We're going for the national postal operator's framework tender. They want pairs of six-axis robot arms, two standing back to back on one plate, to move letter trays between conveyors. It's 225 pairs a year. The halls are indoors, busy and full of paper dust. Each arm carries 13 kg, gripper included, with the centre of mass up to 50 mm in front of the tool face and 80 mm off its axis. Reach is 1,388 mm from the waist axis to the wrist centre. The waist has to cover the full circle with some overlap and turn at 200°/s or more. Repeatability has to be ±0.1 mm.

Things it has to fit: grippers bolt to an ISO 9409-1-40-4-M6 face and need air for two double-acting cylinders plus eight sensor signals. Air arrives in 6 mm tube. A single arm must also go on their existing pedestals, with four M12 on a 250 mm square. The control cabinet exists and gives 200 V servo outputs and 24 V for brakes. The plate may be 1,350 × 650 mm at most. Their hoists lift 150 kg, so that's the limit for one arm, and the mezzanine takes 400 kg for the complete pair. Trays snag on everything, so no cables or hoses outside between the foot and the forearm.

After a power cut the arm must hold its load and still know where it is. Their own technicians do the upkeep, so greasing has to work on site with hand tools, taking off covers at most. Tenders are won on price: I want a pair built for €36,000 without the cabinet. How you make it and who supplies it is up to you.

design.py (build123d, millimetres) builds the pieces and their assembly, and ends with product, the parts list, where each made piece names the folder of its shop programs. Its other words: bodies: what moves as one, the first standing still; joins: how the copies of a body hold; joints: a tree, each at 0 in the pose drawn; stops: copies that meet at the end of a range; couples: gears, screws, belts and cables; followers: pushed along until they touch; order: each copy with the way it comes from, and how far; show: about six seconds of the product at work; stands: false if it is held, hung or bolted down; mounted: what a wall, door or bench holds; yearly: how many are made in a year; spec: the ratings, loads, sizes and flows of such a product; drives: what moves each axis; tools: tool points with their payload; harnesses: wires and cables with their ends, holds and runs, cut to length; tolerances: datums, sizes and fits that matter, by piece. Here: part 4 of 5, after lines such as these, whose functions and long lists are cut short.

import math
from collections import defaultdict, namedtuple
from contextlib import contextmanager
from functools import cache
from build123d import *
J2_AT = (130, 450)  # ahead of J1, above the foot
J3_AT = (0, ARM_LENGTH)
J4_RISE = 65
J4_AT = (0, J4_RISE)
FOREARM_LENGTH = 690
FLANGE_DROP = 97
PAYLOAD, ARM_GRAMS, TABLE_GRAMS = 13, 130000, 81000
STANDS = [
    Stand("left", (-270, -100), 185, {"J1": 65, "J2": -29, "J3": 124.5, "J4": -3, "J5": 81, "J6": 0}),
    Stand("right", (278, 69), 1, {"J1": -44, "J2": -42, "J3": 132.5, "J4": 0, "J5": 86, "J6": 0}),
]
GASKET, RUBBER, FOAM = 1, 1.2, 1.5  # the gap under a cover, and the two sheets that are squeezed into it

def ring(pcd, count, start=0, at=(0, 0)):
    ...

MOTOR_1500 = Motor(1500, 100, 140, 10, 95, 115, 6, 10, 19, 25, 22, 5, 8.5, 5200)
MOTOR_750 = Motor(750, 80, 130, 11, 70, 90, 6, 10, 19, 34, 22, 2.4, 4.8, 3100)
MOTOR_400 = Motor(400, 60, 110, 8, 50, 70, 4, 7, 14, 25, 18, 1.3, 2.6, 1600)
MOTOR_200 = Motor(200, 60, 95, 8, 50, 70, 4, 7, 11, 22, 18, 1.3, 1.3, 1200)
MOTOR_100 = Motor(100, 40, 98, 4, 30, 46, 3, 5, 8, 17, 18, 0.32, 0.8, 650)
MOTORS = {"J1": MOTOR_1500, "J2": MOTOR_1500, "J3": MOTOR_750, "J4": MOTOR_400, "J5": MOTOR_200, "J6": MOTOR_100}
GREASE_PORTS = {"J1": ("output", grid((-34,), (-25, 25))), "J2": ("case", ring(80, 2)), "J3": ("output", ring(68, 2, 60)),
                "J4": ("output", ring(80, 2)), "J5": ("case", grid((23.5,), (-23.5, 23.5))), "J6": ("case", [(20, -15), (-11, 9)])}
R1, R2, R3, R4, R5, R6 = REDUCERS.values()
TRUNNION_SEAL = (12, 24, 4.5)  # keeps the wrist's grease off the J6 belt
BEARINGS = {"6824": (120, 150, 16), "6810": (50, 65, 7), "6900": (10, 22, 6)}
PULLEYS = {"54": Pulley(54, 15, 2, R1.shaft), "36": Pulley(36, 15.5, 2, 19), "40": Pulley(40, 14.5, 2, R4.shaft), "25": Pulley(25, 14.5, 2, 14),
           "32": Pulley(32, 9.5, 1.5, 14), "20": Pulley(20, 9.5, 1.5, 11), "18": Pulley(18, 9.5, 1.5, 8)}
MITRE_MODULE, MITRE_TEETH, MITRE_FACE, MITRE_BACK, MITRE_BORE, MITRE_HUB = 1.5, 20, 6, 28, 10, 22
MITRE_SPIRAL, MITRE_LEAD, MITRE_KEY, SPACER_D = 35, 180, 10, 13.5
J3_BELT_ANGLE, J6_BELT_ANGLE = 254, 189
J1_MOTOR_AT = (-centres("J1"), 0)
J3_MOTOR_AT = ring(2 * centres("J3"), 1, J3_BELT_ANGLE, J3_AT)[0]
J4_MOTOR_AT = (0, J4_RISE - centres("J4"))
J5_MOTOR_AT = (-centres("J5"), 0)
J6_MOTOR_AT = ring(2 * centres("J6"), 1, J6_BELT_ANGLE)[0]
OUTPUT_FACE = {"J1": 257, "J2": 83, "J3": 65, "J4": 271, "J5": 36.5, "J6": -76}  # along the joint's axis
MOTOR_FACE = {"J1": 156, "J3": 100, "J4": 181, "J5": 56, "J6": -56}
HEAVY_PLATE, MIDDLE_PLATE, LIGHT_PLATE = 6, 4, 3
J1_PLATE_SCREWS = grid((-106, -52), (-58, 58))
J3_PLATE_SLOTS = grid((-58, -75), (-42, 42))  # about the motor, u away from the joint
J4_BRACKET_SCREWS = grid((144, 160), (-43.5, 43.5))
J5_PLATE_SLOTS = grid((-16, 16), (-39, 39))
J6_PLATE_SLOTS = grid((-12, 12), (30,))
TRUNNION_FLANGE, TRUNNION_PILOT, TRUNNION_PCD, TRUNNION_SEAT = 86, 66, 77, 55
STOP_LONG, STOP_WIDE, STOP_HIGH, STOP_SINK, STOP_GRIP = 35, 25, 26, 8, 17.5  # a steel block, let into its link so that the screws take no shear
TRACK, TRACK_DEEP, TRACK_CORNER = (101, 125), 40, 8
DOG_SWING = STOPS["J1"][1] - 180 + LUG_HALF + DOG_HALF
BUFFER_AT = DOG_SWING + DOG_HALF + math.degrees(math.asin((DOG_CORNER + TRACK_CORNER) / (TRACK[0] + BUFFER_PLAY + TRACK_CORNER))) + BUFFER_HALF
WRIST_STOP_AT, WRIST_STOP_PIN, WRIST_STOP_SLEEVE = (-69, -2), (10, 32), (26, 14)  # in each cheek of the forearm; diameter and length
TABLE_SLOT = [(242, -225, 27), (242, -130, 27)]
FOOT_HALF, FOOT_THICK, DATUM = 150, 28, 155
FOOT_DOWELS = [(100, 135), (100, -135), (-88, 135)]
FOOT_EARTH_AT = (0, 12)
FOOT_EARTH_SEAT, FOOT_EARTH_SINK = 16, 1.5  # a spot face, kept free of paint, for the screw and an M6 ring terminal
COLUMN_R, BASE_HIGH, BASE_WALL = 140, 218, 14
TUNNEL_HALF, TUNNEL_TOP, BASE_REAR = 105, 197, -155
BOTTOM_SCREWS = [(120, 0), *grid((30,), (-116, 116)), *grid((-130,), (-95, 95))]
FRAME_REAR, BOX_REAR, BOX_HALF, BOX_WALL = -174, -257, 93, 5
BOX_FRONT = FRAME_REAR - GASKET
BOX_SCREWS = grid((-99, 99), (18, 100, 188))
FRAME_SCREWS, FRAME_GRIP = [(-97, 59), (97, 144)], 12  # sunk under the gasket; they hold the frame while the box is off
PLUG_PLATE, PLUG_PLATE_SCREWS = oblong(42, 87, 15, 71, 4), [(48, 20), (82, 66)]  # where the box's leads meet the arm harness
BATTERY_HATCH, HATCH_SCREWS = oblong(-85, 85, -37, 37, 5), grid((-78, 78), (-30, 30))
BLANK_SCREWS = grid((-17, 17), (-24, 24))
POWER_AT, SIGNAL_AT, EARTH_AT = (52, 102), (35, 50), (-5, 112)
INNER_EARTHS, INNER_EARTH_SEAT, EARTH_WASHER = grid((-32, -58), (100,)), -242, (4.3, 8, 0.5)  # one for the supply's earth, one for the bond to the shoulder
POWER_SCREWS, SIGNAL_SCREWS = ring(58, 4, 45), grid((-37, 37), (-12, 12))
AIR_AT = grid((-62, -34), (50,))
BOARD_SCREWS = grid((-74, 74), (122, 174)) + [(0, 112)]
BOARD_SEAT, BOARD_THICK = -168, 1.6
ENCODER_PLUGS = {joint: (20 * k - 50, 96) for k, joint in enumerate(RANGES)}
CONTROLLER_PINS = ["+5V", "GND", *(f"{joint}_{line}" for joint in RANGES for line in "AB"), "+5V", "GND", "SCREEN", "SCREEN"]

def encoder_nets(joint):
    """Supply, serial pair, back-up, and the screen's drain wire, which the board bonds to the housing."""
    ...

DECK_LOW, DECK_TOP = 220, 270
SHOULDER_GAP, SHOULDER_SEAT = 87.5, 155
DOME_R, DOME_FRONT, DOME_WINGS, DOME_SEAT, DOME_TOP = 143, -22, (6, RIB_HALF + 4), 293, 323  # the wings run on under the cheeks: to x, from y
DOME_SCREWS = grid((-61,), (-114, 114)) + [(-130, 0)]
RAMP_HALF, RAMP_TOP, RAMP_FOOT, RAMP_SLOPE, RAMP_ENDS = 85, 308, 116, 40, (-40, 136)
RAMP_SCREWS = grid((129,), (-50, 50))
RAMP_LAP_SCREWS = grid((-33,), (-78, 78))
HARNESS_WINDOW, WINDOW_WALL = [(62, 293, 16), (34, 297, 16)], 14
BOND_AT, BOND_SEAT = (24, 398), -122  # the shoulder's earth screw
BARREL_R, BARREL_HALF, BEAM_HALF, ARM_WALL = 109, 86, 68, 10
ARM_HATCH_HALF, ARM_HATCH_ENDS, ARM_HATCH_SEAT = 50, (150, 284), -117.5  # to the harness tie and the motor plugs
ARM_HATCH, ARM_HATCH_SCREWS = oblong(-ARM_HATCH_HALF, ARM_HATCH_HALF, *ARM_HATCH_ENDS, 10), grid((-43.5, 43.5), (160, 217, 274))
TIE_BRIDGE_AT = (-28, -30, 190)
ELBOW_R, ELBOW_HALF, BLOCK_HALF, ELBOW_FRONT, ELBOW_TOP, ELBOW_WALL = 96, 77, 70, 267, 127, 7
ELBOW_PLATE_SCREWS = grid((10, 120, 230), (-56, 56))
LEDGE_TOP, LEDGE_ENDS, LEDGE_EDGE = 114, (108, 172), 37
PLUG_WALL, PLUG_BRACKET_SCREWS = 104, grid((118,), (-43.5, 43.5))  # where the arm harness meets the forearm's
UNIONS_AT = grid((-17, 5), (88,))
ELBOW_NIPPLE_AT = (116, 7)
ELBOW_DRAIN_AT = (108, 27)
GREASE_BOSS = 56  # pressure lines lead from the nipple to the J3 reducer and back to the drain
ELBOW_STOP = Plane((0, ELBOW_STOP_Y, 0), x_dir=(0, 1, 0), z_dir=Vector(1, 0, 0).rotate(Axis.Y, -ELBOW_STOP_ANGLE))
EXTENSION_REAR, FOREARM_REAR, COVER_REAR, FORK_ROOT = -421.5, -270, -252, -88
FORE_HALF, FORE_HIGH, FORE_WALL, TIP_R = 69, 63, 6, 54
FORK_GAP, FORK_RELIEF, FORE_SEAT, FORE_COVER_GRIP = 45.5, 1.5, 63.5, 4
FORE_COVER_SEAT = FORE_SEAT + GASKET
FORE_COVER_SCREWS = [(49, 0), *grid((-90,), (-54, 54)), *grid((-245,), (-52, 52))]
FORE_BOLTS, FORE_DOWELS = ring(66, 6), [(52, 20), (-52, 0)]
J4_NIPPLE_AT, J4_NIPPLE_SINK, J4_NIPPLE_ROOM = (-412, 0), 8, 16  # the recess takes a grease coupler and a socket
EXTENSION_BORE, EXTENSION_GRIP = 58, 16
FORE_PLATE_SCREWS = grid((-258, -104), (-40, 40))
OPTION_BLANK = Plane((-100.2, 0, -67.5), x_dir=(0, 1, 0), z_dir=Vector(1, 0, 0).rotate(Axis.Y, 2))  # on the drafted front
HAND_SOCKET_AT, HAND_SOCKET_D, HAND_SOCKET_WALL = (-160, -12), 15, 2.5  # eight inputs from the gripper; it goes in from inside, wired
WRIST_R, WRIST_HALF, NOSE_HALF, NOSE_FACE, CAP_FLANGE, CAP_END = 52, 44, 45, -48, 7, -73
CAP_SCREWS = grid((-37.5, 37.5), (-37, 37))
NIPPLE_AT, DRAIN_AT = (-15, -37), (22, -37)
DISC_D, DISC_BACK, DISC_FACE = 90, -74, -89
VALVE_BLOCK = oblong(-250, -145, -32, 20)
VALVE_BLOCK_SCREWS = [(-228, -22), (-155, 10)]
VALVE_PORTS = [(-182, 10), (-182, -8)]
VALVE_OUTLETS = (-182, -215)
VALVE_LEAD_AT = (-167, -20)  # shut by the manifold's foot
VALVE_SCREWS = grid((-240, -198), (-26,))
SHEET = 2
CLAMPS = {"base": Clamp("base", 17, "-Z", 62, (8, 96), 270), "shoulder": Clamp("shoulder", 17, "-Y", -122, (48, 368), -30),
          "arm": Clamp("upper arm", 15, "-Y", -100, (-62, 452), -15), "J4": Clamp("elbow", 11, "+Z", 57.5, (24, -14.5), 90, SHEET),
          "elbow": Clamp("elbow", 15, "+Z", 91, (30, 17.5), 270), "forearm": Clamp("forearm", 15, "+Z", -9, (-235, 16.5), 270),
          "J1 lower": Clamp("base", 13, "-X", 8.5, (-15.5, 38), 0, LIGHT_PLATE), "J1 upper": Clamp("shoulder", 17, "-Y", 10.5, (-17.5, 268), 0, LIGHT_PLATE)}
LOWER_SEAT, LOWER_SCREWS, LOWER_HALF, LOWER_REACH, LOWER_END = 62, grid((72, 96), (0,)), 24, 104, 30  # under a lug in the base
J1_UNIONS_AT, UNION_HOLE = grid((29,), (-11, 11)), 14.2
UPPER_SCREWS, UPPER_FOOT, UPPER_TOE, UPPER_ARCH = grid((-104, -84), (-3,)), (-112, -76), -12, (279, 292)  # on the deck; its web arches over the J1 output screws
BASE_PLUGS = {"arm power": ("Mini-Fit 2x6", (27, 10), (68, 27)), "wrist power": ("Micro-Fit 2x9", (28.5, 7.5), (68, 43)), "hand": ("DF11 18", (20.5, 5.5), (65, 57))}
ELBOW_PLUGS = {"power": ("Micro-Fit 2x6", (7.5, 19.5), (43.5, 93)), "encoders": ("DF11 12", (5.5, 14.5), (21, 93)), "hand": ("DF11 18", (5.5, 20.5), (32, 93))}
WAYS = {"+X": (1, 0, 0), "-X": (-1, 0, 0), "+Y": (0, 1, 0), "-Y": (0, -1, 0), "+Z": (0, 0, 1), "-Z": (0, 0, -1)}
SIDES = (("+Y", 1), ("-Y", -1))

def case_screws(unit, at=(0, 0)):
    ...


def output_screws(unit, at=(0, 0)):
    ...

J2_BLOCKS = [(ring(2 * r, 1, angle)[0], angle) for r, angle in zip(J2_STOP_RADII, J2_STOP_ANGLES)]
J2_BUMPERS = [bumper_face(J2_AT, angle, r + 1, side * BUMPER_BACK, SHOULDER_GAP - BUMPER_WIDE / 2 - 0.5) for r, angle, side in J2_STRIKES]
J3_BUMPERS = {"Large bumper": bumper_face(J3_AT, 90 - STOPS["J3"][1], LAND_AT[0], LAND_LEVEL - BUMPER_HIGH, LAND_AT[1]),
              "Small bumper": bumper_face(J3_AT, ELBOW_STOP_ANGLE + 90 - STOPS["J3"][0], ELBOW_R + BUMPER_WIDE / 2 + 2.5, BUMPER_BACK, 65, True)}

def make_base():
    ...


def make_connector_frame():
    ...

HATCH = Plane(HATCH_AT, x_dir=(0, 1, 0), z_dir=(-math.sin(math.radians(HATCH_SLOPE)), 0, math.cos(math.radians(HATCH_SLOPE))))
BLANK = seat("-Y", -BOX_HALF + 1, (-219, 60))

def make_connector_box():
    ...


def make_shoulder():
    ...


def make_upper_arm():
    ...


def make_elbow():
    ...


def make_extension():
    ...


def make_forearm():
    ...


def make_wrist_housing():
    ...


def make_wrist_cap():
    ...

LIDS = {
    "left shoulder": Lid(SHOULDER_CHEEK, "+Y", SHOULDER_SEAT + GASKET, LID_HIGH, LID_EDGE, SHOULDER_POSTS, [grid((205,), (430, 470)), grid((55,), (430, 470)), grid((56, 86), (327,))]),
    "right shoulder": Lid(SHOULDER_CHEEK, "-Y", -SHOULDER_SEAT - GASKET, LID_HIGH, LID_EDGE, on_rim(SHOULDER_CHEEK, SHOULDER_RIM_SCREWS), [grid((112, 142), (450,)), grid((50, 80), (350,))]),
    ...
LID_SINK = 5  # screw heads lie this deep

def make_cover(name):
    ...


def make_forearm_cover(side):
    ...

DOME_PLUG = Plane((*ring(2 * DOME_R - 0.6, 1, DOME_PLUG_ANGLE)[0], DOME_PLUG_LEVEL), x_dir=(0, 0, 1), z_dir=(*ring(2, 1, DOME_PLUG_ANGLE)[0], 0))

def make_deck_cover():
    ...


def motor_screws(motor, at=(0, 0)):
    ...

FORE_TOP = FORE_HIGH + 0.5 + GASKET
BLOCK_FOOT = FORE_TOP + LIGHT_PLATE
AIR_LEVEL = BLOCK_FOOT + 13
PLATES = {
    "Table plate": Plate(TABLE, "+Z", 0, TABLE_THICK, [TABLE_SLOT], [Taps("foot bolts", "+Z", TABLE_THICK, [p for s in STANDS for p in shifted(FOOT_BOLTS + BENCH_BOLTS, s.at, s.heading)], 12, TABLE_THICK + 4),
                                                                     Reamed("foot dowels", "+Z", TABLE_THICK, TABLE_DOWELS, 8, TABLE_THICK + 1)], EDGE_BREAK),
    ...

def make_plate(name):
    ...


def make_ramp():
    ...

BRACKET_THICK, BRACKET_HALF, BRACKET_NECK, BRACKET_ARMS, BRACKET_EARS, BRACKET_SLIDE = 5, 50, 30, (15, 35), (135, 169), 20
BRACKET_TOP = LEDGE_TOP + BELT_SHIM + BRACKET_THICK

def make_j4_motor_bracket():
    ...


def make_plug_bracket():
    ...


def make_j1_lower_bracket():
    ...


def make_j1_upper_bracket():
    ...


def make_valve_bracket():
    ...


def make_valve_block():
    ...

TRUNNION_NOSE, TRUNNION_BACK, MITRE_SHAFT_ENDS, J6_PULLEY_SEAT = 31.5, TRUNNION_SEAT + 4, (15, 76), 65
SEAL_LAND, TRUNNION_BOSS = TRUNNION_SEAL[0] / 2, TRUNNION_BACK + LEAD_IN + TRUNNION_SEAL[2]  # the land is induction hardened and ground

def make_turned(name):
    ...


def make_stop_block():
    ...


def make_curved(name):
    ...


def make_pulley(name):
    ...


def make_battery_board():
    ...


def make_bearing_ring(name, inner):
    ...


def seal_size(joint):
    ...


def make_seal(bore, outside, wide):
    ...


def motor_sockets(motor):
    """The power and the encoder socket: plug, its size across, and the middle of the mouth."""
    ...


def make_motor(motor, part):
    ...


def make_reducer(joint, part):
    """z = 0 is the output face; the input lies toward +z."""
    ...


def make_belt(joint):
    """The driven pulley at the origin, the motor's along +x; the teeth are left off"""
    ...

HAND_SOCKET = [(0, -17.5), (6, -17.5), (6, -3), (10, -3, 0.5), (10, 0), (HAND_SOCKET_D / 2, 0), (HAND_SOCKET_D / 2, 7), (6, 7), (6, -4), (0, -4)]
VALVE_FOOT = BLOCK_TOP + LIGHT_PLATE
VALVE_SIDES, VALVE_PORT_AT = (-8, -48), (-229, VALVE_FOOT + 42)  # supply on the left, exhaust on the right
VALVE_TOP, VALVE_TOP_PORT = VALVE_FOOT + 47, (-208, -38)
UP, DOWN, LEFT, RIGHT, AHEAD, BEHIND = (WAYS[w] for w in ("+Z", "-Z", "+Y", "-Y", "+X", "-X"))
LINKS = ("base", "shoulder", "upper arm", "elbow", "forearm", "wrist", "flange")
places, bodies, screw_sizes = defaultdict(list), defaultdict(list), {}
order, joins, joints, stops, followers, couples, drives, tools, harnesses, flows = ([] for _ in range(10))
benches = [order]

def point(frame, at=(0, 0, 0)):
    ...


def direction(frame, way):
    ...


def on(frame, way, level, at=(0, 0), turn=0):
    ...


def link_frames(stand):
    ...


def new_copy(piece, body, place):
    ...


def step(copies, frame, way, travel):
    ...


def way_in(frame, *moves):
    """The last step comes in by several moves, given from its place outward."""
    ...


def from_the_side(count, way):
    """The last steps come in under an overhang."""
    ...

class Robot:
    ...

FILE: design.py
    def waist(self):
        base, shoulder = self.frames["base"], self.frames["shoulder"]
        case, output = (on(frame, "-Z", OUTPUT_FACE["J1"]) for frame in (base, shoulder))
        self.put("Base", "base")
        self.screws(6, 8, "base", base, "-Y", FOOT_EARTH_SINK - FOOT_HALF, [FOOT_EARTH_AT], "ISO7380")
        with self.bench("J1 gear", base, UP, 120):
            self.reducer("J1", case, output, -1)
            driven = self.hollow_pulley("J1")
            self.cable_tube("J1", "shoulder", output)
        self.screws(6, 45, "base", case, "-Z", R1.out_long, case_screws(R1))
        face = on(base, "+Z", MOTOR_FACE["J1"], J1_MOTOR_AT)
        self.lay_belt("J1", "base", driven[1], face, DOWN)
        with self.bench("J1 motor", base, DOWN, 200):
            driver = self.motor_set("J1", "base", face, 180, "J1 motor plate", driven)
        self.screws_on_washers(6, 16, "base", base, "-Z", MOTOR_FACE["J1"], J1_PLATE_SCREWS)  # in service an angled key reaches them through the opening behind the connector frame
        self.belt_drive("J1", "base", driver, driven)
        floor = base * Pos(Z=BASE_HIGH - TRACK_DEEP)
        ends = [self.put("J1 buffer", "base", floor * Rot(Z=side * BUFFER_AT), join=("Base", "glue")) for _, side in SIDES]  # glued at the track's end only
        dog = self.put("Stop dog", "J1 dog", floor)
        self.hinge("J1 dog", "base", "J1 dog", floor, range=[-DOG_SWING, DOG_SWING], lifts_off=True)  # it only rests in its greased track, with the deck 2 above it
        stops.extend({"joint": self.named("J1 dog"), "at": side * DOG_SWING, "between": [dog, end]} for end, (_, side) in zip(ends, SIDES))
        followers.append({"joint": self.named("J1 dog"), "between": [dog, self.put("Shoulder", "shoulder")], "pushed": True})
        self.screws(8, 25, "shoulder", output, "-Z", -12, output_screws(R1))
        self.grease_points("shoulder", *(on(output, "-Z", 0, at) for at in GREASE_PORTS["J1"][1]))
        self.put("Window trim", "shoulder", shoulder * Plane((0, -SHOULDER_GAP - WINDOW_WALL, 0), x_dir=AHEAD, z_dir=LEFT).location, travel=20, join=("Shoulder", "glue"))
        self.put("Ramp", "shoulder", shoulder)
        way_in(shoulder, (0, 0, 9), (-45, 0, 0), (-250, 0, 100))  # over the haunch, then under the bumpers' bosses
        self.screws(4, 8, "shoulder", shoulder, "+Z", DECK_TOP + SHEET, RAMP_SCREWS, "ISO7380")
        self.earth_screw("bond", "shoulder", on(shoulder, "-Y", BOND_SEAT, BOND_AT))
        for face in J2_BUMPERS:
            self.bumper("Large bumper", "shoulder", face)

    def shoulder_joint(self):
        shoulder, arm = self.frames["shoulder"], self.frames["upper arm"]
        case, output = on(shoulder, "+Y", OUTPUT_FACE["J2"], J2_AT), on(arm, "+Y", OUTPUT_FACE["J2"])
        self.seal("J2", "shoulder", case, "Shoulder")
        step([self.copy("Upper arm", "upper arm", arm)], shoulder, UP, 260)
        for at, turn in J2_BLOCKS:
            self.stop_block("upper arm", on(arm, "+Y", BEAM_HALF - STOP_SINK, at, turn))
        with self.bench("J2 drive", case, UP, 230):
            self.reducer("J2", case, output, 1, "upper arm", self.stand.pose["J2"] - 90)
            self.motor("J2", "upper arm", output * Rot(Z=-90), "J2 input")
            self.screws(6, 20, "upper arm", output, "-Z", -MOTOR_1500.flange, motor_screws(MOTOR_1500))
            self.screws(6, 16, "J2 input", output, "+Z", MOTOR_1500.reach + 4, [(0, 0)], locked=True)
        self.fork_screws("J2", "shoulder", "upper arm", case, output, BARREL_HALF, 50)
        self.grease_points("shoulder", *(on(case, "+Z", R2.out_long + R2.thick, at) for at in GREASE_PORTS["J2"][1]))

    def elbow_joint(self):
        arm, elbow = self.frames["upper arm"], self.frames["elbow"]
        case, output = on(arm, "+Y", OUTPUT_FACE["J3"], J3_AT), on(elbow, "+Y", OUTPUT_FACE["J3"])
        face = on(arm, "+Y", MOTOR_FACE["J3"], J3_MOTOR_AT, J3_BELT_ANGLE)
        self.seal("J3", "upper arm", case, "Upper arm")
        for piece, boss in J3_BUMPERS.items():
            self.bumper(piece, "upper arm", boss)
        with self.bench("elbow casting", arm, UP, 230):
            self.put("Elbow", "elbow")
            self.stop_block("elbow", on(elbow, ELBOW_STOP, ELBOW_R - STOP_SINK))
            self.grease_points("elbow", *(on(elbow, "+Y", BLOCK_HALF - 1.5, at) for at in (ELBOW_NIPPLE_AT, ELBOW_DRAIN_AT)))
            self.wall_ports = []
            for place in (on(elbow, "-Y", GREASE_BOSS, at, 180) for at in (ELBOW_NIPPLE_AT, ELBOW_DRAIN_AT)):
                self.wall_ports.append((self.put("Grease elbow", "elbow", place), place))
                way_in(elbow, (0, -40, 0), (0, 0, 150))
        with self.bench("J3 gear", case, UP, 90):
            self.reducer("J3", case, output, 1)
            driven = self.hollow_pulley("J3")
            self.gear_ports = [(self.put("Grease union", "elbow", place, travel=10), place) for place in (on(output, "-Z", 0, at) for at in GREASE_PORTS["J3"][1])]
        self.fork_screws("J3", "upper arm", "elbow", case, output, ELBOW_HALF, 30)
        with self.bench("J3 motor", arm, LEFT, 180):
            driver = self.motor_set("J3", "upper arm", face, 0, "J3 motor plate", driven, True)
        self.lay_belt("J3", "upper arm", driven[1], face)
        self.screws_on_washers(6, 16, "upper arm", face, "+Z", HEAVY_PLATE, J3_PLATE_SLOTS)
        self.belt_drive("J3", "upper arm", driver, driven)

    def forearm_roll(self):
        elbow, forearm = self.frames["elbow"], self.frames["forearm"]
        case, output = on(elbow, "-X", OUTPUT_FACE["J4"], J4_AT), on(forearm, "-X", OUTPUT_FACE["J4"] - FOREARM_LENGTH)
        face = on(elbow, "+X", MOTOR_FACE["J4"], J4_MOTOR_AT)
        with self.bench("J4 gear", elbow, AHEAD, 120):
            self.reducer("J4", case, output, -1)
            driven = self.hollow_pulley("J4")
            self.cable_tube("J4", "forearm", output)
        self.screws(R4.m, 50, "elbow", case, "-Z", R4.out_long, case_screws(R4))
        for _, y in J4_BRACKET_SCREWS[:2]:
            self.put("Belt shim", "elbow", elbow * Pos(Y=y))
        with self.bench("J4 motor", elbow, UP, 180):
            driver = self.motor_set("J4", "elbow", face, 90, "J4 motor bracket", driven, plate_place=elbow)
            self.lay_belt("J4", "elbow", driven[1], face, AHEAD)
        way_in(elbow, (-BRACKET_SLIDE, 0, 0), (0, 0, 180))
        self.screws(5, 16, "elbow", elbow, "+Z", BRACKET_TOP, J4_BRACKET_SCREWS, locked=True)
        self.belt_drive("J4", "elbow", driver, driven)
        self.put("Forearm extension", "forearm", way=AHEAD)
        self.screws(R4.out_m, 25, "forearm", output, "-Z", -EXTENSION_GRIP, output_screws(R4))
        self.grease_points("forearm", on(forearm, "-Y", J4_NIPPLE_SINK - FORE_HALF, J4_NIPPLE_AT), on(forearm, "+Y", FORE_HALF, J4_NIPPLE_AT))
        for at in FORE_DOWELS:
            self.put("Dowel", "forearm", on(forearm, "+X", FOREARM_REAR - 8, at), travel=20, join=("Forearm extension", "press"))
        self.put("Forearm", "forearm", way=AHEAD)
        self.screws(6, 20, "forearm", forearm, "+X", FOREARM_REAR + 10, FORE_BOLTS)
        self.put("Forearm plug", "forearm", on(forearm, "+X", FORK_ROOT), travel=160, join=("Forearm", "snap"))
        for way, side in SIDES:
            tip = on(forearm, way, side * (FORE_SEAT - 0.5 - WRIST_STOP_PIN[1]), WRIST_STOP_AT)
            self.put("Stop pin", "forearm", tip, travel=40, join=("Forearm", "press"))
            self.put("Stop sleeve", "forearm", tip, DOWN, 20, ("Stop pin", "press"))

    def wrist(self):
        forearm, wrist, flange = (self.frames[link] for link in LINKS[4:])
        case, output = (on(frame, "+Y", OUTPUT_FACE["J5"]) for frame in (forearm, wrist))
        self.seal("J5", "forearm", case, "Forearm")
        step([self.copy("Wrist housing", "wrist", wrist)], forearm, AHEAD, 130)
        middle = R5.out_long + R5.thick + R5.reach - PULLEYS["32"].face / 2
        with self.bench("J5 gear", case, UP, 50):
            self.reducer("J5", case, output, 1)
            j5_driven = self.keyed_pulley("32", "J5 input", case, middle), case * Pos(Z=middle)
        self.screws(3, 20, "forearm", case, "+Z", R5.out_long + R5.thick, case_screws(R5))
        self.screws(4, 14, "wrist", output, "-Z", -8, output_screws(R5))
        self.grease_points("forearm", *(on(case, "+Z", R5.out_long + R5.thick, at) for at in GREASE_PORTS["J5"][1]))

        trunnion, shaft = on(forearm, "-Y", 0), on(wrist, "-Y", 0)
        middle = J6_PULLEY_SEAT + PULLEYS["18"].face / 2
        with self.bench("trunnion", trunnion, UP, 70):
            self.put("Mitre shaft", "J6 mitre shaft", shaft)
            rings = ("J6 mitre shaft", "Mitre shaft"), ("forearm", None)  # each is pressed on by its inner ring; the outer rings slide
            self.bearing("6900", trunnion * Pos(Z=TRUNNION_BACK - 6), *rings, DOWN, 50)
            self.put("Bearing spacer", "J6 mitre shaft", shaft * Pos(Z=TRUNNION_NOSE + 6), DOWN, 50)
            self.put("Wrist trunnion", "forearm", trunnion, DOWN)
            self.bearing("6900", trunnion * Pos(Z=TRUNNION_NOSE), *rings, DOWN)
            self.put("Gear spacer", "J6 mitre shaft", shaft * Pos(Z=MITRE_BACK), DOWN, 30)
            self.put("Key", "J6 mitre shaft", shaft, AHEAD, 10)
            pinion = self.mitre_gear("Left", "J6 mitre shaft", shaft)
            self.put("Trunnion seal", "forearm", on(trunnion, "-Z", TRUNNION_BOSS), DOWN, 20, ("Wrist trunnion", "press"))
            j6_driven = self.keyed_pulley("18", "J6 mitre shaft", shaft, middle, True, True), shaft * Pos(Z=middle)
            self.bearing("6810", trunnion * Pos(Z=WRIST_HALF - BEARINGS["6810"][2]), ("forearm", "Wrist trunnion"), ("wrist", None), DOWN)
        self.screws(4, 12, "forearm", trunnion, "+Z", TRUNNION_BACK, ring(TRUNNION_PCD, 4, 45))

        case, output, half_tooth = on(wrist, "+Z", OUTPUT_FACE["J6"]), on(flange, "+Z", OUTPUT_FACE["J6"]), 180 / MITRE_TEETH
        with self.bench("J6 gear", case, DOWN, 60):
            self.reducer("J6", case, output, -1, turn=half_tooth)
            hub = on(wrist, "-Z", 0, turn=half_tooth)
            self.put("Gear spacer", "J6 input", hub * Pos(Z=MITRE_BACK), DOWN, 30)
            self.put("Key", "J6 input", hub, AHEAD, 10)
            wheel = self.mitre_gear("Right", "J6 input", hub)
        benches[-1][-1].update(lead=MITRE_LEAD, at=point(case))  # the spiral teeth are twisted into mesh
        self.screws(3, 20, "wrist", case, "-Z", R6.out_long, case_screws(R6))
        self.hinge("J6 mitre shaft", "wrist", "J6 mitre shaft", shaft * Pos(Z=WRIST_HALF))
        couples.append({"follows": self.named("J6 mitre shaft"), "drive": self.named("J6 input"), "ratio": -1, "between": [pinion, wheel]})
        with self.bench("wrist cap", wrist, DOWN, 50):
            self.put("Wrist cap", "wrist")
            self.seal("J6", "wrist", case, "Wrist cap")
        self.screws(4, 16, "wrist", wrist, "-Z", NOSE_FACE - CAP_FLANGE, CAP_SCREWS)
        self.put("Tool flange", "flange", way=DOWN)
        self.screws(3, 12, "flange", flange, "-Z", DISC_FACE + 6, output_screws(R6))
        tools.append({"on": self.last["Tool flange"], "at": point(flange, (0, 0, -FLANGE_DROP)), "payload_kg": PAYLOAD})
        self.grease_points("wrist", *(on(wrist, "+X", NOSE_HALF, at) for at in (NIPPLE_AT, DRAIN_AT)))

        for joint, way, at, turn, driven, screws in (("J5", "+Y", J5_MOTOR_AT, 180, j5_driven, J5_PLATE_SLOTS), ("J6", "-Y", J6_MOTOR_AT, 90, j6_driven, J6_PLATE_SLOTS)):
            face = on(forearm, way, MOTOR_FACE[joint], at)
            with self.bench(f"{joint} motor", face, UP, 120):
                driver = self.motor_set(joint, "forearm", face, turn, f"{joint} motor plate", driven, joint == "J5")
            self.lay_belt(joint, "forearm", driven[1], face)
            self.screws_on_washers(4, 10, "forearm", face, "+Z", PLATES[f"{joint} motor plate"].thick, screws)
            self.belt_drive(joint, "forearm", driver, driven, "J6 mitre shaft" if joint == "J6" else None)

    def plug_bracket(self):
        elbow = self.frames["elbow"]
        with self.bench("plug bracket", elbow, UP, 90):
            self.put("Elbow plug bracket", "elbow")
            self.unions = [(self.put("Rotary union", "elbow", place, travel=25), place) for place in (on(elbow, "+X", PLUG_WALL, at) for at in UNIONS_AT)]
            for at in UNIONS_AT:
                self.put("Air inlet nut", "elbow", on(elbow, "-X", PLUG_WALL - SHEET, at), travel=20)
        self.screws(4, 10, "elbow", elbow, "+Z", LEDGE_TOP + SHEET, PLUG_BRACKET_SCREWS, locked=True)

    def j1_brackets(self):
        """Each clamp is closed on its mark on the harness while its bracket hangs outside. The harness lies untwisted with J1 at 0."""
        base, shoulder = self.frames["base"], self.frames["shoulder"]
        with self.bench("J1 upper bracket", shoulder, UP, 20):
            self.put("J1 upper bracket", "shoulder")
            self.clamp("J1 upper")
        way_in(shoulder, (0, 0, 17), (-170, 0, 0))
        self.screws(5, 12, "shoulder", shoulder, "+Z", DECK_TOP + LIGHT_PLATE, UPPER_SCREWS, locked=True)
        with self.bench("J1 lower bracket", base, DOWN, 100):
            self.put("J1 lower bracket", "base")
            self.j1_unions = [(self.put("Rotary union", "base", place, travel=25), place) for place in (on(base, "+Z", LOWER_SEAT, at) for at in J1_UNIONS_AT)]
            for at in J1_UNIONS_AT:
                self.put("Air inlet nut", "base", on(base, "-Z", LOWER_SEAT - LIGHT_PLATE, at), travel=20)
            self.clamp("J1 lower")
        self.screws(5, 12, "base", base, "-Z", LOWER_SEAT - LIGHT_PLATE, LOWER_SCREWS, locked=True)

    def connector_box(self):
        base = self.frames["base"]
        self.board = base * Plane((BOARD_SEAT, 0, 0), x_dir=RIGHT, z_dir=BEHIND).location
        self.put("Connector frame", "base", way=BEHIND)
        self.screws(4, 20, "base", base, "-X", BASE_REAR - FRAME_GRIP, FRAME_SCREWS)
        self.put("Base plug plate", "base", way=BEHIND, travel=20)
        self.screws(3, 8, "base", base, "-X", BOARD_SEAT - SHEET, PLUG_PLATE_SCREWS)
        self.put("Battery board", "base", self.board)
        self.screws(3, 8, "base", self.board, "+Z", BOARD_THICK, BOARD_SCREWS)
        self.j1_brackets()  # the arm harness and the forearm harness have been drawn in
        for name in CLAMPS:
            if name not in self.clamps:
                self.clamp(name)
        self.put("Box gasket", "base", base * Pos(X=BOX_FRONT), BEHIND)
        with self.bench("connector box", base, BEHIND, 40):
            self.put("Connector box", "base")
            for piece, at, screws in (("Power receptacle", POWER_AT, POWER_SCREWS), ("Signal receptacle", SIGNAL_AT, SIGNAL_SCREWS)):
                self.put(piece, "base", place := on(base, "-X", BOX_REAR, at), travel=20)
                self.screws(4, 8, "base", place, "+Z", 3, screws, "ISO7380")
            self.air = [(self.put("Air inlet", "base", place, travel=25), place) for place in (on(base, "-X", BOX_REAR, at) for at in AIR_AT)]
            for at in AIR_AT:
                self.put("Air inlet nut", "base", on(base, "+X", BOX_REAR + BOX_WALL, at), travel=20)
            self.earth_screw("outer", "base", on(base, "-X", BOX_REAR, EARTH_AT, 180))
            for name, at in zip(("earth", "box bond"), INNER_EARTHS):
                self.earth_screw(name, "base", on(base, "+X", INNER_EARTH_SEAT, at, 60 if name == "earth" else -30))
            self.put("Blanking plate", "base", base * BLANK.location)
            self.screws(4, 8, "base", base, BLANK, SHEET, BLANK_SCREWS, "ISO7380")
        self.screws(4, 35, "base", base, "-X", BOX_FRONT - BOX_WALL, BOX_SCREWS)
        self.put("Battery hatch gasket", "base", base * HATCH.location, travel=20)
        self.put("Battery hatch", "base", on(base, HATCH, GASKET), travel=20)
        self.screws(4, 8, "base", base, HATCH, GASKET + SHEET, HATCH_SCREWS, "ISO7380")
        self.put("Power plug", "base", on(base, "-X", BOX_REAR, POWER_AT), travel=15)

    def valve_set(self):
        forearm = self.frames["forearm"]
        self.put("Forearm top gasket", "forearm", forearm * Pos(Z=FORE_TOP - GASKET))
        with self.bench("valve set", forearm, UP, 50):
            self.put("Valve block", "forearm")
            self.screws(8, 8, "forearm", forearm, "-X", VALVE_BLOCK[0][0], [(y, AIR_LEVEL) for _, y in VALVE_PORTS], "ISO4026")
            exhaust, _, _, supply = (self.fitting(on(forearm, way, face, (x, AIR_LEVEL), turn))
                                     for way, face in (("-Y", VALVE_BLOCK[0][1]), ("+Y", VALVE_BLOCK[2][1])) for x, turn in zip(VALVE_OUTLETS, (0, 180)))
            self.put("Forearm top plate", "forearm", way=DOWN)
            self.screws(4, 10, "forearm", forearm, "-Z", FORE_TOP, VALVE_BLOCK_SCREWS)
            self.ports = [(self.put("Straight fitting", "forearm", place, travel=20), place) for place in (on(forearm, "-Z", BLOCK_FOOT, at) for at in VALVE_PORTS)]
        self.screws(4, 12, "forearm", forearm, "+Z", BLOCK_FOOT, FORE_PLATE_SCREWS)
        self.put("Valve bracket", "forearm")
        self.put("Valve manifold", "forearm", travel=90)
        self.screws(4, 20, "forearm", forearm, "+Z", VALVE_FOOT + 10, VALVE_SCREWS)
        self.hoses = {"supply": (supply, self.fitting(on(forearm, "+Y", VALVE_SIDES[0], VALVE_PORT_AT, 195))),
                      "exhaust": (exhaust, self.fitting(on(forearm, "-Y", VALVE_SIDES[1], VALVE_PORT_AT, -18)))}
        self.fitting(on(forearm, "+Z", VALVE_TOP, VALVE_TOP_PORT, -20))
        flows.extend({"of": "air", "bar": 5, "in": point(port[1], (0, 0, 14)), "out": point(outlet[1], (15, 0, 11)), "bore": 2} for port, outlet in zip(self.ports, (supply, exhaust)))

    def covers(self):
        base, arm, elbow, forearm = (self.frames[link] for link in ("base", "upper arm", "elbow", "forearm"))
        self.put("Bottom plate", "base", way=DOWN)
        self.screws(4, 8, "base", base, "-Z", PLATES["Bottom plate"].level, BOTTOM_SCREWS, "ISO7380")
        self.put("Deck cover", "shoulder", way=BEHIND, travel=40)
        self.screws(4, 30, "shoulder", self.frames["shoulder"], "+Z", DOME_SEAT, DOME_SCREWS)
        from_the_side(1, direction(self.frames["shoulder"], (-150, 0, 0)))
        self.screws(4, 8, "shoulder", self.frames["shoulder"], "+Z", RAMP_TOP + SHEET, RAMP_LAP_SCREWS, "ISO7380")
        self.put("Deck plug", "shoulder", self.frames["shoulder"] * DOME_PLUG.location, travel=15, join=("Deck cover", "snap"))
        self.put("Arm hatch gasket", "upper arm", arm * Pos(X=ARM_HATCH_SEAT - RUBBER), BEHIND, 30)
        self.put("Arm hatch", "upper arm", way=BEHIND, travel=30)
        self.screws(4, 8, "upper arm", arm, "-X", ARM_HATCH_SEAT - GASKET - SHEET, ARM_HATCH_SCREWS, "ISO7380")
        self.put("Elbow top gasket", "elbow", elbow * Pos(Z=ELBOW_TOP))
        self.put("Elbow top plate", "elbow")
        self.screws(4, 8, "elbow", elbow, "+Z", ELBOW_TOP + GASKET + SHEET, ELBOW_PLATE_SCREWS, "ISO7380")
        for (name, lid), link in zip(LIDS.items(), ("shoulder", "shoulder", "upper arm", "upper arm", "forearm")):
            frame, out = self.frames[link], 1 if lid.way[0] == "+" else -1
            for at in lid.screws if name == "left elbow" else ():
                self.put("Spacer M4x12", link, on(frame, "+Y", lid.level - 12, at), travel=15)
            if name == "option":
                with self.bench("option cover", frame, DOWN, 30):
                    self.put("Option cover", link)
                    self.hand = self.put("Hand socket", link, place := on(frame, "-Z", lid.level - lid.high + HAND_SOCKET_WALL, HAND_SOCKET_AT), DOWN, 25), place
                    self.put("Hand socket nut", link, place * Pos(Z=HAND_SOCKET_WALL), travel=25)
                    self.screws(4, 8, link, frame, OPTION_BLANK, 0, [(0, 0)], "ISO7380")
            else:
                self.put(f"{name.capitalize()} gasket", link, frame * Pos(Y=lid.level + GASKET * (out < 0)), WAYS[lid.way])
                self.put(f"{name.capitalize()} cover", link, way=WAYS[lid.way], travel=30)
            self.screws(4, 14 if name == "option" else 16, link, frame, lid.way, lid.level + out * (lid.high - LID_SINK), lid.screws)
        for hand, (way, side) in zip(("Left", "Right"), SIDES):
            self.put("Forearm cover gasket", "forearm", forearm * Pos(Y=side * FORE_SEAT + RUBBER * (side > 0)), WAYS[way], 30)
            self.put(f"{hand} forearm cover", "forearm", way=WAYS[way], travel=30)
            self.screws(3, 12, "forearm", forearm, way, side * (FORE_COVER_SEAT + FORE_COVER_GRIP), FORE_COVER_SCREWS)


# ================================================================ wiring
MOTOR_WIRES = {"J1": "AWG16", "J2": "AWG16", "J3": "AWG20", "J4": "AWG22", "J5": "AWG24", "J6": "AWG24"}
PHASES = {"U": "red", "V": "white", "W": "black", "PE": "green-yellow", "BRAKE+": "yellow", "BRAKE-": "blue"}
EARTH_WIRE = "AWG16 green-yellow PTFE flex"
CORE_COLOURS, DRAIN = ("red", "black", "blue", "white", "orange", "brown", "yellow", "violet"), "grey"  # a screen's drain wire is sleeved
VALVE_NETS = ("+24V", "VALVE1", "VALVE2", "VALVE3", "VALVE4")
HAND_NETS = [("HAND_24V", "HAND_0V", *(f"HAND_IN{first + k}" for k in range(4))) for first in (1, 5)]
BRAKE_AMPS, ENCODER_AMPS, VALVE_AMPS, SENSOR_AMPS = 0.4, 0.1, 0.02, 0.02


def motor_wires(joint, start, finish):
    """Phases, earth and brake pair. start and finish: an end, and the number of its pins that come before these."""
    def size(pin, line):
        return ("AWG24", BRAKE_AMPS) if pin > 4 else (MOTOR_WIRES[joint], MOTORS[joint].amps * (line != "PE"))

    return [[line if line == "PE" else f"{joint}_{line}", *(f"{name}.{before + pin}" for name, before in (start, finish)), f"{size(pin, line)[0]} {colour} PTFE flex 600 V", size(pin, line)[1]]
            for pin, (line, colour) in enumerate(PHASES.items(), 1)]


def cable(kind, d, start, finish, nets, amps, colours=CORE_COLOURS):
    return {"kind": kind, "d": d, "from": start[0], "to": finish[0],
            "cores": [[net, str(start[1] + pin), str(finish[1] + pin), colour, current] for pin, (net, colour, current) in enumerate(zip(nets, colours, amps), 1)]}


def encoder_cable(joint, start, finish):
    return cable("6x0.08 screened robot cable, twisted pairs and drain wire", 3.6, start, finish, encoder_nets(joint), [ENCODER_AMPS] * 2 + [0.01] * 4, (*CORE_COLOURS[:5], DRAIN))


def slim_encoder_cables(joint, start, finish):
    """The same lines for the arm harness, in two thin cables that bear J1's twist: the serial pair in its screen, and the supply."""
    cores = encoder_cable(joint, start, finish)["cores"]
    return [{"kind": kind, "d": d, "from": start[0], "to": finish[0], "cores": [cores[pin - 1] for pin in pins]}
            for kind, d, pins in (("2x0.05 screened robot cable, thin-wall FEP, twisted pair and drain wire", 2, (3, 4, 6)), ("3x0.08 robot cable, PTFE cores twisted together", 1.7, (1, 2, 5)))]


def hand_cables(start, finish, valves=None, before=0):
    """Two cables of hand inputs on twelve pins, and the valves' cable on the pins after them."""
    return [*(cable("6x0.08 robot cable", 3.4, (start, before + 6 * k), (finish, 6 * k), nets, [4 * SENSOR_AMPS] * 2 + [SENSOR_AMPS] * 4) for k, nets in enumerate(HAND_NETS)),
            cable("5x0.08 robot cable", 3.4, (start, before + 12), valves or (finish, 12), VALVE_NETS, [2 * VALVE_AMPS] + [VALVE_AMPS] * 4)]


def hand_wires(start, finish):
    """The same lines for the arm harness, as single wires that bear J1's twist."""
    return [[net, f"{start}.{first}", f"{finish}.{last}", f"AWG28 {colour} PTFE flex", amps] for each in hand_cables(start, finish) for net, first, last, colour, amps in each["cores"]]

def wire(robot):
    """Ready-made sections meet in plug pairs: the connector box's leads, the arm harness from base to elbow, and the forearm harness."""
    base, shoulder, arm, elbow, forearm = (robot.frames[link] for link in LINKS[:5])

    def end(copy, by, place, at, out=UP, **more):
        return {"on": copy, "by": by, "at": point(place, at), "out": direction(place, out), **more}

    def terminal(name):
        screw, place = robot.earths[name]
        return end(screw, "ring M4", place, (0, 0, 0), AHEAD, row=direction(place, UP))

    def led(frame, *points):
        return [point(frame, p) for p in points]

    def hose(start, finish, kind="PU hose black"):
        return {"kind": kind, "d": 6, "from": start, "to": finish}

    def pairs(plugs, copy, frame, level, way, word, mates):
        """One half of each plug pair in a sheet across x."""
        return {f"{word} {name}": end(robot.last[copy], housing, frame, (level, *at), way, row=direction(frame, LEFT if wide > high else UP), mates=f"{robot.named(mates(name))}.{word} {name}")
                for name, (housing, (wide, high), at) in plugs.items()}

    def motor_ends(*names, words=("motor", "encoder")):
        return {f"{joint} {word}": end(robot.motors[joint][0], plug, robot.motors[joint][1], at, AHEAD, row=direction(robot.motors[joint][1], LEFT), keyed="marker sleeve and length")
                for joint in names for word, (plug, _, at) in zip(("motor", "encoder"), motor_sockets(MOTORS[joint])) if word in words}

    def board_ends(*names):
        return {f"{joint} plug": {"board": board, "ref": joint, "keyed": "marker sleeve"} for joint in names}

    def hose_ends(word, fittings, level):
        return {f"{word} {k}": end(copy, "fitting", place, (0, 0, level), UP if level > 0 else DOWN) for k, (copy, place) in enumerate(fittings, 1)}

    box, board = robot.last["Connector box"], robot.last["Battery board"]
    power, signal = on(base, "-X", BOX_REAR, POWER_AT), on(base, "-X", BOX_REAR, SIGNAL_AT)
    in_base, in_elbow = (BASE_PLUGS, "Base plug plate", base, BOARD_SEAT - SHEET / 2), (ELBOW_PLUGS, "Elbow plug bracket", elbow, PLUG_WALL - SHEET / 2)
    box_side = pairs(*in_base, BEHIND, "base", lambda name: "arm harness")

    # Each receptacle comes wired; its plugs pass through its cut-out in the box, and are plugged as the box is closed.
    feeds = {"J2": ("base arm power", 0), "J3": ("base arm power", 6), "J4": ("base wrist power", 0), "J5": ("base wrist power", 6), "J6": ("base wrist power", 12)}
    harnesses.append({"name": robot.named("power leads"), "after": robot.last["Power receptacle"],
                      "ends": {"power": end(box, "heavy-duty 37", power, (0, 0, -12), DOWN, drawn=robot.last["Power receptacle"], amps=13), "earth": terminal("earth"),
                               **motor_ends("J1", words=("motor",)), **{name: box_side[name] for name in ("base arm power", "base wrist power")}},
                      "runs": [["power", 130, *led(base, (-222, 40, 122), (-230, 0, 134)), "earth"], ["power", 185, *led(base, (-205, 30, 70), (-170, -5, 32)), "J1 motor"],
                               ["power", 160, "base arm power"], ["power", 150, "base wrist power"]],
                      "wires": [["PE", "power.37", "earth.1", EARTH_WIRE, 0], *(line for k, joint in enumerate(MOTORS) for line in motor_wires(joint, ("power", 6 * k), feeds.get(joint, ("J1 motor", 0))))]})
    serial = [{"kind": "9x0.08 screened cable, twisted pairs and drain wire", "d": 4.4, "from": "signal", "to": "board",  # a supply pair and three serial pairs in each
               "cores": [[CONTROLLER_PINS[pin - 1], str(pin), str(pin), colour, 3 * ENCODER_AMPS if CONTROLLER_PINS[pin - 1] in ("+5V", "GND") else 0.01]
                         for pin, colour in zip([*range(8 * k + 1, 8 * k + 9), 17 + k], (*CORE_COLOURS, DRAIN))]} for k in range(2)]
    harnesses.append({"name": robot.named("signal leads"), "after": robot.last["Signal receptacle"], "cables": serial + hand_cables("signal", "base hand", before=len(CONTROLLER_PINS)),
                      "ends": {"signal": end(box, "D-sub 37", signal, (0, 0, -10), DOWN, drawn=robot.last["Signal receptacle"]), "board": {"board": board, "ref": "J7"}, "base hand": box_side["base hand"]},
                      "runs": [["signal", 150, *led(base, (-215, 25, 75), (-205, 35, 115)), "board"], ["signal", 130, "base hand"]]})
    harnesses.append({"name": robot.named("J1 encoder lead"), "after": board, "ends": {**board_ends("J1"), **motor_ends("J1", words=("encoder",))},
                      "runs": [["J1 plug", 165, *led(base, (-205, 40, 80), (-200, 20, 40), (-165, 10, 28)), "J1 encoder"]], "cables": [encoder_cable("J1", ("J1 plug", 0), ("J1 encoder", 0))]})

    onward = {"J5": 0, "J6": 6}  # pins before theirs in the elbow's plugs
    ends = {**pairs(*in_base, AHEAD, "base", lambda name: "signal leads" if name == "hand" else "power leads"), **pairs(*in_elbow, BEHIND, "elbow", lambda name: "forearm harness"),
            **{name: terminal(name) for name in ("box bond", "bond")}, **board_ends(*feeds), **motor_ends("J2", "J3", "J4"), **hose_ends("inlet", robot.air, -16), **hose_ends("union", robot.unions, -16),
            **hose_ends("J1 union foot", robot.j1_unions, -16), **hose_ends("J1 union", robot.j1_unions, 24)}
    wires = [["PE", "box bond.1", "bond.1", EARTH_WIRE, 0], *hand_wires("base hand", "elbow hand")]
    cables = [hose(f"{start} {k}", f"{finish} {k}") for k in (1, 2) for start, finish in (("inlet", "J1 union foot"), ("J1 union", "union"))]
    for joint, feed in feeds.items():
        wires += motor_wires(joint, feed, ("elbow power", onward[joint]) if joint in onward else (f"{joint} motor", 0))
        cables += slim_encoder_cables(joint, (f"{joint} plug", 0), ("elbow encoders", onward[joint]) if joint in onward else (f"{joint} encoder", 0))
    holds = {**{name: robot.clamps[name] for name in ("base", "J1 lower", "J1 upper", "shoulder", "arm", "elbow")}, "fan": {"at": point(base, (-95, 72, 56)), "along": direction(base, AHEAD)},
             "bridge": {"tie": robot.last["Upper arm"], "at": point(arm * Pos(X=13.5), TIE_BRIDGE_AT), "along": direction(arm, UP)}}
    braided = [["fan", 104, *led(base, (-40, 77, 51)), "base"],
               ["base", 140, *led(base, (33, 64, 42), (28, 40, 21), (9, 17, 13)), "J1 lower"],
               ["J1 upper", 220, *led(shoulder, (11, -22, 298), (40, -70, 296), (48, -105, 297), (50, -132, 326)), "shoulder"],
               ["bridge", 295, *led(arm, (-30, -36, 260), (-52, -48, 335), (-56, -76, 378), (-53, -104, 412)), "arm"]]
    # Across the joints the wires, cables and hoses lie loose and greased, so that each twists by itself. At J1 they run straight along the axis from clamp to clamp, and the hoses turn in their rotary unions
    moving = [["J1 lower", 232, "J1 upper"],
              *([f"J1 union {k}", 187, *led(base, (11, 0.7 * y, 160), (7, 0.6 * y, 220)), "J1 upper"] for k, (_, y) in enumerate(J1_UNIONS_AT, 1)),
              ["shoulder", 365, *led(shoulder, (98, -135, 415), (120, -112, 448)), *led(arm, (-15, -78, 22), (-28, -52, 65), (-18, -36, 130)), "bridge"],
              ["arm", 325, *led(arm, (-26, -110, 515), (-8, -82, 556)), *led(elbow, (-10, -42, 14), (-22, -14, 58), (-4, -2, 94)), "elbow"]]
    branches = [*([f"base {name}", 75, "fan"] for name in BASE_PLUGS),
                *([f"inlet {k}", length, *led(base, (-205, y + 45, 60), (-190, 48, 77), (-160, 62, 79)), "fan"] for k, (y, _), length in zip((1, 2), AIR_AT, (260, 235))),
                *(["base", length, *led(base, *way), f"J1 union foot {k}"] for k, length, way in ((1, 180, [(52, 66, 44), (72, 28, 26), (52, -4, 21)]), (2, 135, [(42, 68, 44), (52, 44, 26), (38, 22, 21)]))),
                ["fan", 230, *led(base, (-165, 52, 79), (-200, 34, 88), (-228, 5, 78)), "box bond"],
                *([f"{joint} plug", length, *led(base, (-205, 12 - ENCODER_PLUGS[joint][0], 90), (-205, 56, 80), (-170, 70, 79)), "fan"] for joint, length in zip(feeds, (175, 198, 208, 238, 244))),
                *(["bridge", length, name] for name, length in (("J2 motor", 175), ("J2 encoder", 225), ("J3 motor", 175), ("J3 encoder", 170))), ["shoulder", 60, "bond"],
                *(["elbow", length, *led(elbow, (62, 12, 88), (75, 17, 62)), name] for name, length in (("J4 motor", 115), ("J4 encoder", 110))),
                *(["elbow", length, name] for name, length in (("elbow power", 85), ("elbow encoders", 80), ("elbow hand", 85), ("union 1", 65), ("union 2", 62)))]
    harnesses.append({"name": robot.named("arm harness"), "after": board, "ends": ends, "holds": holds,
                      "runs": [{"via": run, "cover": "braid"} for run in braided] + moving + branches, "wires": wires, "cables": cables})

    # Its elbow plugs are threaded back through J4. Wires and cables twist over a straight 420 on the axis, clear of the castings; the hoses turn in their rotary unions
    ends = {**pairs(*in_elbow, AHEAD, "elbow", lambda name: "arm harness"), **motor_ends(*onward), **hose_ends("union", robot.unions, 24), **hose_ends("port", robot.ports, 16),
            "hand": end(robot.last["Option cover"], "push-pull 12", robot.hand[1], (0, 0, HAND_SOCKET[0][1]), DOWN, drawn=robot.hand[0]),
            "valves": end(robot.last["Valve manifold"], "JST PH 6", forearm, (*VALVE_LEAD_AT, VALVE_FOOT), DOWN, row=direction(forearm, AHEAD))}
    holds = {**{name: robot.clamps[name] for name in ("J4", "forearm")}, "fan": {"at": point(elbow, (100, 34, 48)), "along": direction(elbow, BEHIND)}}
    runs = [*([f"elbow {name}", 90, *led(elbow, (135, (y + 34) / 2, 70)), "fan"] for name, (*_, (y, _)) in ELBOW_PLUGS.items()),
            {"via": ["fan", 160, *led(elbow, (25, 34, 40), (-4, 18, 52)), "J4"], "cover": "braid"},
            ["J4", 435, *led(elbow, (190, *J4_AT), (270, *J4_AT)), "forearm"],
            *([f"union {k}", 335, *led(elbow, (190, side * 6, J4_RISE + 8), (270, side * 6, J4_RISE + 7)), "forearm"] for k, side in ((1, -1), (2, 1))),
            ["forearm", 150, *led(forearm, (-205, -22, 8), (-180, -36, 6), (-168, -32, -18)), "hand"],
            *(["forearm", length, name] for name, length in (("J5 motor", 80), ("J5 encoder", 80), ("port 1", 112), ("port 2", 112))),
            *(["forearm", length, *led(forearm, (-200, -2, 14), (-192, 18, 32)), name] for name, length in (("J6 motor", 120), ("J6 encoder", 200))),
            {"via": ["forearm", 165, *led(forearm, (-190, -18, 15), (-174, -21, 42), (*VALVE_LEAD_AT, 70)), "valves"], "cover": "sleeve"}]
    harnesses.append({"name": robot.named("forearm harness"), "after": board, "ends": ends, "holds": holds, "runs": runs,
                      "wires": [line for joint, before in onward.items() for line in motor_wires(joint, ("elbow power", before), (f"{joint} motor", 0))],
                      "cables": [*hand_cables("elbow hand", "hand", ("valves", 0)), *(hose(f"union {k}", f"port {k}") for k in (1, 2)),
                                 *(encoder_cable(joint, ("elbow encoders", before), (f"{joint} encoder", 0)) for joint, before in onward.items())]})

    for line, length, way in (("supply", 120, [(-276, 20, 104)]), ("exhaust", 160, [(-138, -45, 80), (-118, -54, 98), (-165, -61, 119)])):
        harnesses.append({"name": robot.named(f"{line} hose"), "ends": {name: end(copy, "fitting", place, (17, 0, 11), AHEAD) for name, (copy, place) in zip(("block", "valve"), robot.hoses[line])},
                          "runs": [["block", length, *led(forearm, *way), "valve"]], "cables": [hose("block", "valve")]})

    lines = (("feed", 112, [(42, 24, -18)]), ("drain", 130, [(50, 34, 21), (4, 22, 22)]))
    for (line, length, way), (wall, wall_place), (port, port_place) in zip(lines, robot.wall_ports, robot.gear_ports):
        harnesses.append({"name": robot.named(f"grease {line}"), "after": robot.last["J3 belt"], "cables": [hose("wall", "reducer", "PA12 grease hose 6x3, 90 bar")],
                          "ends": {"wall": end(wall, "fitting", wall_place, (17, 0, 11), AHEAD), "reducer": end(port, "fitting", port_place, (0, 0, 16))},
                          "runs": [["wall", length, *led(elbow, *way), "reducer"]]})

    if robot.stand is STANDS[0]:  # its power cable and earth lead go down through the plate to the controller; all other receptacles stand unplugged
        def below(y):
            return {"by": "open", "at": [TABLE_SLOT[0][0], y, 2], "out": [-0.6, 0, 0.8]}

        # The cable has a core for each contact of the plug, and these are not listed
        harnesses.append({"name": "machine cable", "ends": {"plug": end(robot.last["Power receptacle"], "heavy-duty 37", power, (0, 0, 33), drawn=robot.last["Power plug"]), "controller": below(-178)},
                          "runs": [["plug", 275, [95, -159, 105], [149, -173, 80], [199, -176, 40], "controller"]],
                          "cables": [{"kind": "machine cable, flex", "d": 16, "from": "plug", "to": "controller"}]})
        harnesses.append({"name": "earth lead", "ends": {"screw": terminal("outer"), "earth": below(-160)},
                          "runs": [{"via": ["screw", 335, [15, -70, 127], [92, -138, 118], [150, -158, 88], [202, -161, 46], "earth"], "cover": "shrink"}], "wires": [["PE", "screw.1", "earth.1", "4 mm2 green-yellow", 0]]})


def all_copies(piece, shape):
    return [place * shape for place in places[piece]]


step([new_copy("Table plate", "frame", Pos())], Pos(), UP, 10)
step([new_copy("Edge trim", "frame", Pos())], Pos(), UP, 30)
joins.append(["Edge trim-1", "Table plate-1", "glue"])
foot_dowels = [new_copy(piece, "frame", on(link_frames(stand)["base"], "+Z", level, at)) for stand in STANDS for (piece, level), at in zip((("Foot dowel", -12), ("Foot diamond pin", 0)), FOOT_DOWELS)]
step(foot_dowels, Pos(), UP, 30)
joins.extend([dowel, "Table plate-1", "press"] for dowel in foot_dowels)
for each in STANDS:
    wire(Robot(each))

if __name__ == "__main__":
    assembly = Compound(children=[
        *all_copies("Base", make_base()),  # Base
        *all_copies("Shoulder", make_shoulder()),  # Shoulder
        *all_copies("Upper arm", make_upper_arm()),  # Upper arm
        *all_copies("Elbow", make_elbow()),  # Elbow
        *all_copies("Forearm extension", make_extension()),  # Forearm extension
        *all_copies("Forearm", make_forearm()),  # Forearm
        *all_copies("Wrist housing", make_wrist_housing()),  # Wrist housing
        *all_copies("Wrist cap", make_wrist_cap()),  # Wrist cap
        *all_copies("Deck cover", make_deck_cover()),  # Deck cover
        *all_copies("Left shoulder cover", make_cover("left shoulder")),  # Left shoulder cover
        *all_copies("Left elbow cover", make_cover("left elbow")),  # Left elbow cover
        *all_copies("Left forearm cover", make_forearm_cover(1)),  # Left forearm cover
        *all_copies("Right shoulder cover", make_cover("right shoulder")),  # Right shoulder cover
        *all_copies("Right elbow cover", make_cover("right elbow")),  # Right elbow cover
        *all_copies("Right forearm cover", make_forearm_cover(-1)),  # Right forearm cover
        *all_copies("Connector frame", make_connector_frame()),  # Connector frame
        *all_copies("Connector box", make_connector_box()),  # Connector box
        *all_copies("Option cover", make_cover("option")),  # Option cover
        *all_copies("Table plate", make_plate("Table plate")),  # Table plate
        *all_copies("Bottom plate", make_plate("Bottom plate")),  # Bottom plate
        *all_copies("Ramp", make_ramp()),  # Ramp
        *all_copies("Elbow top plate", make_plate("Elbow top plate")),  # Elbow top plate
        *all_copies("Forearm top plate", make_plate("Forearm top plate")),  # Forearm top plate
        *all_copies("Battery hatch", make_plate("Battery hatch")),  # Battery hatch
        *all_copies("Blanking plate", make_plate("Blanking plate")),  # Blanking plate
        *all_copies("J1 motor plate", make_plate("J1 motor plate")),  # J1 motor plate
        *all_copies("J3 motor plate", make_plate("J3 motor plate")),  # J3 motor plate
        *all_copies("J4 motor bracket", make_j4_motor_bracket()),  # J4 motor bracket
        *all_copies("J5 motor plate", make_plate("J5 motor plate")),  # J5 motor plate
        *all_copies("J6 motor plate", make_plate("J6 motor plate")),  # J6 motor plate
        *all_copies("Valve bracket", make_valve_bracket()),  # Valve bracket
        *all_copies("Elbow plug bracket", make_plug_bracket()),  # Elbow plug bracket
        *all_copies("J1 lower bracket", make_j1_lower_bracket()),  # J1 lower bracket
        *all_copies("J1 upper bracket", make_j1_upper_bracket()),  # J1 upper bracket
        *all_copies("Base plug plate", make_plate("Base plug plate")),  # Base plug plate
        *all_copies("Belt shim", make_plate("Belt shim")),  # Belt shim
        *all_copies("Left shoulder gasket", make_plate("Left shoulder gasket")),  # Left shoulder gasket
        *all_copies("Left elbow gasket", make_plate("Left elbow gasket")),  # Left elbow gasket
        *all_copies("Right shoulder gasket", make_plate("Right shoulder gasket")),  # Right shoulder gasket
        *all_copies("Right elbow gasket", make_plate("Right elbow gasket")),  # Right elbow gasket
        *all_copies("Box gasket", make_plate("Box gasket")),  # Box gasket
        *all_copies("Battery hatch gasket", make_plate("Battery hatch gasket")),  # Battery hatch gasket
        *all_copies("Arm hatch gasket", make_plate("Arm hatch gasket")),  # Arm hatch gasket
        *all_copies("Elbow top gasket", make_plate("Elbow top gasket")),  # Elbow top gasket
        *all_copies("Forearm top gasket", make_plate("Forearm top gasket")),  # Forearm top gasket
        *all_copies("Forearm cover gasket", make_plate("Forearm cover gasket")),  # Forearm cover gasket
        *all_copies("Arm hatch", make_plate("Arm hatch")),  # Arm hatch
        *all_copies("Valve block", make_valve_block()),  # Valve block
        *all_copies("Pulley 54T 5M", make_pulley("54")),  # Pulley 54T 5M
        *all_copies("Pulley 36T 5M", make_pulley("36")),  # Pulley 36T 5M
        *all_copies("Pulley 40T 5M", make_pulley("40")),  # Pulley 40T 5M
        *all_copies("Pulley 25T 5M", make_pulley("25")),  # Pulley 25T 5M
        *all_copies("Pulley 32T 5M", make_pulley("32")),  # Pulley 32T 5M
        *all_copies("Pulley 20T 5M", make_pulley("20")),  # Pulley 20T 5M
        *all_copies("Pulley 18T 5M", make_pulley("18")),  # Pulley 18T 5M
        *all_copies("Support hub", make_turned("Support hub")),  # Support hub
        *all_copies("Wrist trunnion", make_turned("Wrist trunnion")),  # Wrist trunnion
        *all_copies("Mitre shaft", make_turned("Mitre shaft")),  # Mitre shaft
        *all_copies("Stop block", make_stop_block()),  # Stop block
        *all_copies("Stop dog", make_curved("Stop dog")),  # Stop dog
        *all_copies("J1 buffer", make_curved("J1 buffer")),  # J1 buffer
        *all_copies("Tool flange", make_turned("Tool flange")),  # Tool flange
        *all_copies("J1 cable tube", make_turned("J1 cable tube")),  # J1 cable tube
        *all_copies("J4 cable tube", make_turned("J4 cable tube")),  # J4 cable tube
        *all_copies("Battery board", make_battery_board()),  # Battery board
        *all_copies("Motor 1500 W stator", make_motor(MOTOR_1500, "stator")),  # Motor 1500 W stator
        *all_copies("Motor 1500 W brake", make_motor(MOTOR_1500, "brake")),  # Motor 1500 W brake
        *all_copies("Motor 1500 W encoder", make_motor(MOTOR_1500, "encoder")),  # Motor 1500 W encoder
        *all_copies("Motor 1500 W rotor", make_motor(MOTOR_1500, "rotor")),  # Motor 1500 W rotor
        *all_copies("Motor 750 W stator", make_motor(MOTOR_750, "stator")),  # Motor 750 W stator
        *all_copies("Motor 750 W brake", make_motor(MOTOR_750, "brake")),  # Motor 750 W brake
        *all_copies("Motor 750 W encoder", make_motor(MOTOR_750, "encoder")),  # Motor 750 W encoder
        *all_copies("Motor 750 W rotor", make_motor(MOTOR_750, "rotor")),  # Motor 750 W rotor
        *all_copies("Motor 400 W stator", make_motor(MOTOR_400, "stator")),  # Motor 400 W stator
        *all_copies("Motor 400 W brake", make_motor(MOTOR_400, "brake")),  # Motor 400 W brake
        *all_copies("Motor 400 W encoder", make_motor(MOTOR_400, "encoder")),  # Motor 400 W encoder
        *all_copies("Motor 400 W rotor", make_motor(MOTOR_400, "rotor")),  # Motor 400 W rotor
        *all_copies("Motor 200 W stator", make_motor(MOTOR_200, "stator")),  # Motor 200 W stator
        *all_copies("Motor 200 W brake", make_motor(MOTOR_200, "brake")),  # Motor 200 W brake
        *all_copies("Motor 200 W encoder", make_motor(MOTOR_200, "encoder")),  # Motor 200 W encoder
        *all_copies("Motor 200 W rotor", make_motor(MOTOR_200, "rotor")),  # Motor 200 W rotor
        *all_copies("Motor 100 W stator", make_motor(MOTOR_100, "stator")),  # Motor 100 W stator
        *all_copies("Motor 100 W brake", make_motor(MOTOR_100, "brake")),  # Motor 100 W brake
        *all_copies("Motor 100 W encoder", make_motor(MOTOR_100, "encoder")),  # Motor 100 W encoder
        *all_copies("Motor 100 W rotor", make_motor(MOTOR_100, "rotor")),  # Motor 100 W rotor
        *all_copies("J1 reducer case", make_reducer("J1", "case")),  # J1 reducer case
        *all_copies("J1 reducer output", make_reducer("J1", "output")),  # J1 reducer output
        *all_copies("J1 reducer input", make_reducer("J1", "input")),  # J1 reducer input
        *all_copies("J2 reducer case", make_reducer("J2", "case")),  # J2 reducer case
        *all_copies("J2 reducer output", make_reducer("J2", "output")),  # J2 reducer output
        *all_copies("J2 reducer input", make_reducer("J2", "input")),  # J2 reducer input
        *all_copies("J3 reducer case", make_reducer("J3", "case")),  # J3 reducer case
        *all_copies("J3 reducer output", make_reducer("J3", "output")),  # J3 reducer output
        *all_copies("J3 reducer input", make_reducer("J3", "input")),  # J3 reducer input
        *all_copies("J4 reducer case", make_reducer("J4", "case")),  # J4 reducer case
        *all_copies("J4 reducer output", make_reducer("J4", "output")),  # J4 reducer output
        *all_copies("J4 reducer input", make_reducer("J4", "input")),  # J4 reducer input
        *all_copies("J5 reducer case", make_reducer("J5", "case")),  # J5 reducer case
        *all_copies("J5 reducer output", make_reducer("J5", "output")),  # J5 reducer output
        *all_copies("J5 reducer input", make_reducer("J5", "input")),  # J5 reducer input
        *all_copies("J6 reducer case", make_reducer("J6", "case")),  # J6 reducer case
        *all_copies("J6 reducer output", make_reducer("J6", "output")),  # J6 reducer output
        *all_copies("J6 reducer input", make_reducer("J6", "input")),  # J6 reducer input
        *all_copies("J1 belt", make_belt("J1")),  # J1 belt
        *all_copies("J3 belt", make_belt("J3")),  # J3 belt
        *all_copies("J4 belt", make_belt("J4")),  # J4 belt
        *all_copies("J5 belt", make_belt("J5")),  # J5 belt
        *all_copies("J6 belt", make_belt("J6")),  # J6 belt
        *all_copies("J2 lip seal", make_seal(*seal_size("J2"))),  # J2 lip seal
        *all_copies("J3 lip seal", make_seal(*seal_size("J3"))),  # J3 lip seal
        *all_copies("J5 lip seal", make_seal(*seal_size("J5"))),  # J5 lip seal
        *all_copies("J6 lip seal", make_seal(*seal_size("J6"))),  # J6 lip seal
        *all_copies("Trunnion seal", make_seal(*TRUNNION_SEAL)),  # Trunnion seal
        *all_copies("Bearing 6900 inner ring", make_bearing_ring("6900", True)),  # Bearing 6900 inner ring
        *all_copies("Bearing 6900 outer ring", make_bearing_ring("6900", False)),  # Bearing 6900 outer ring
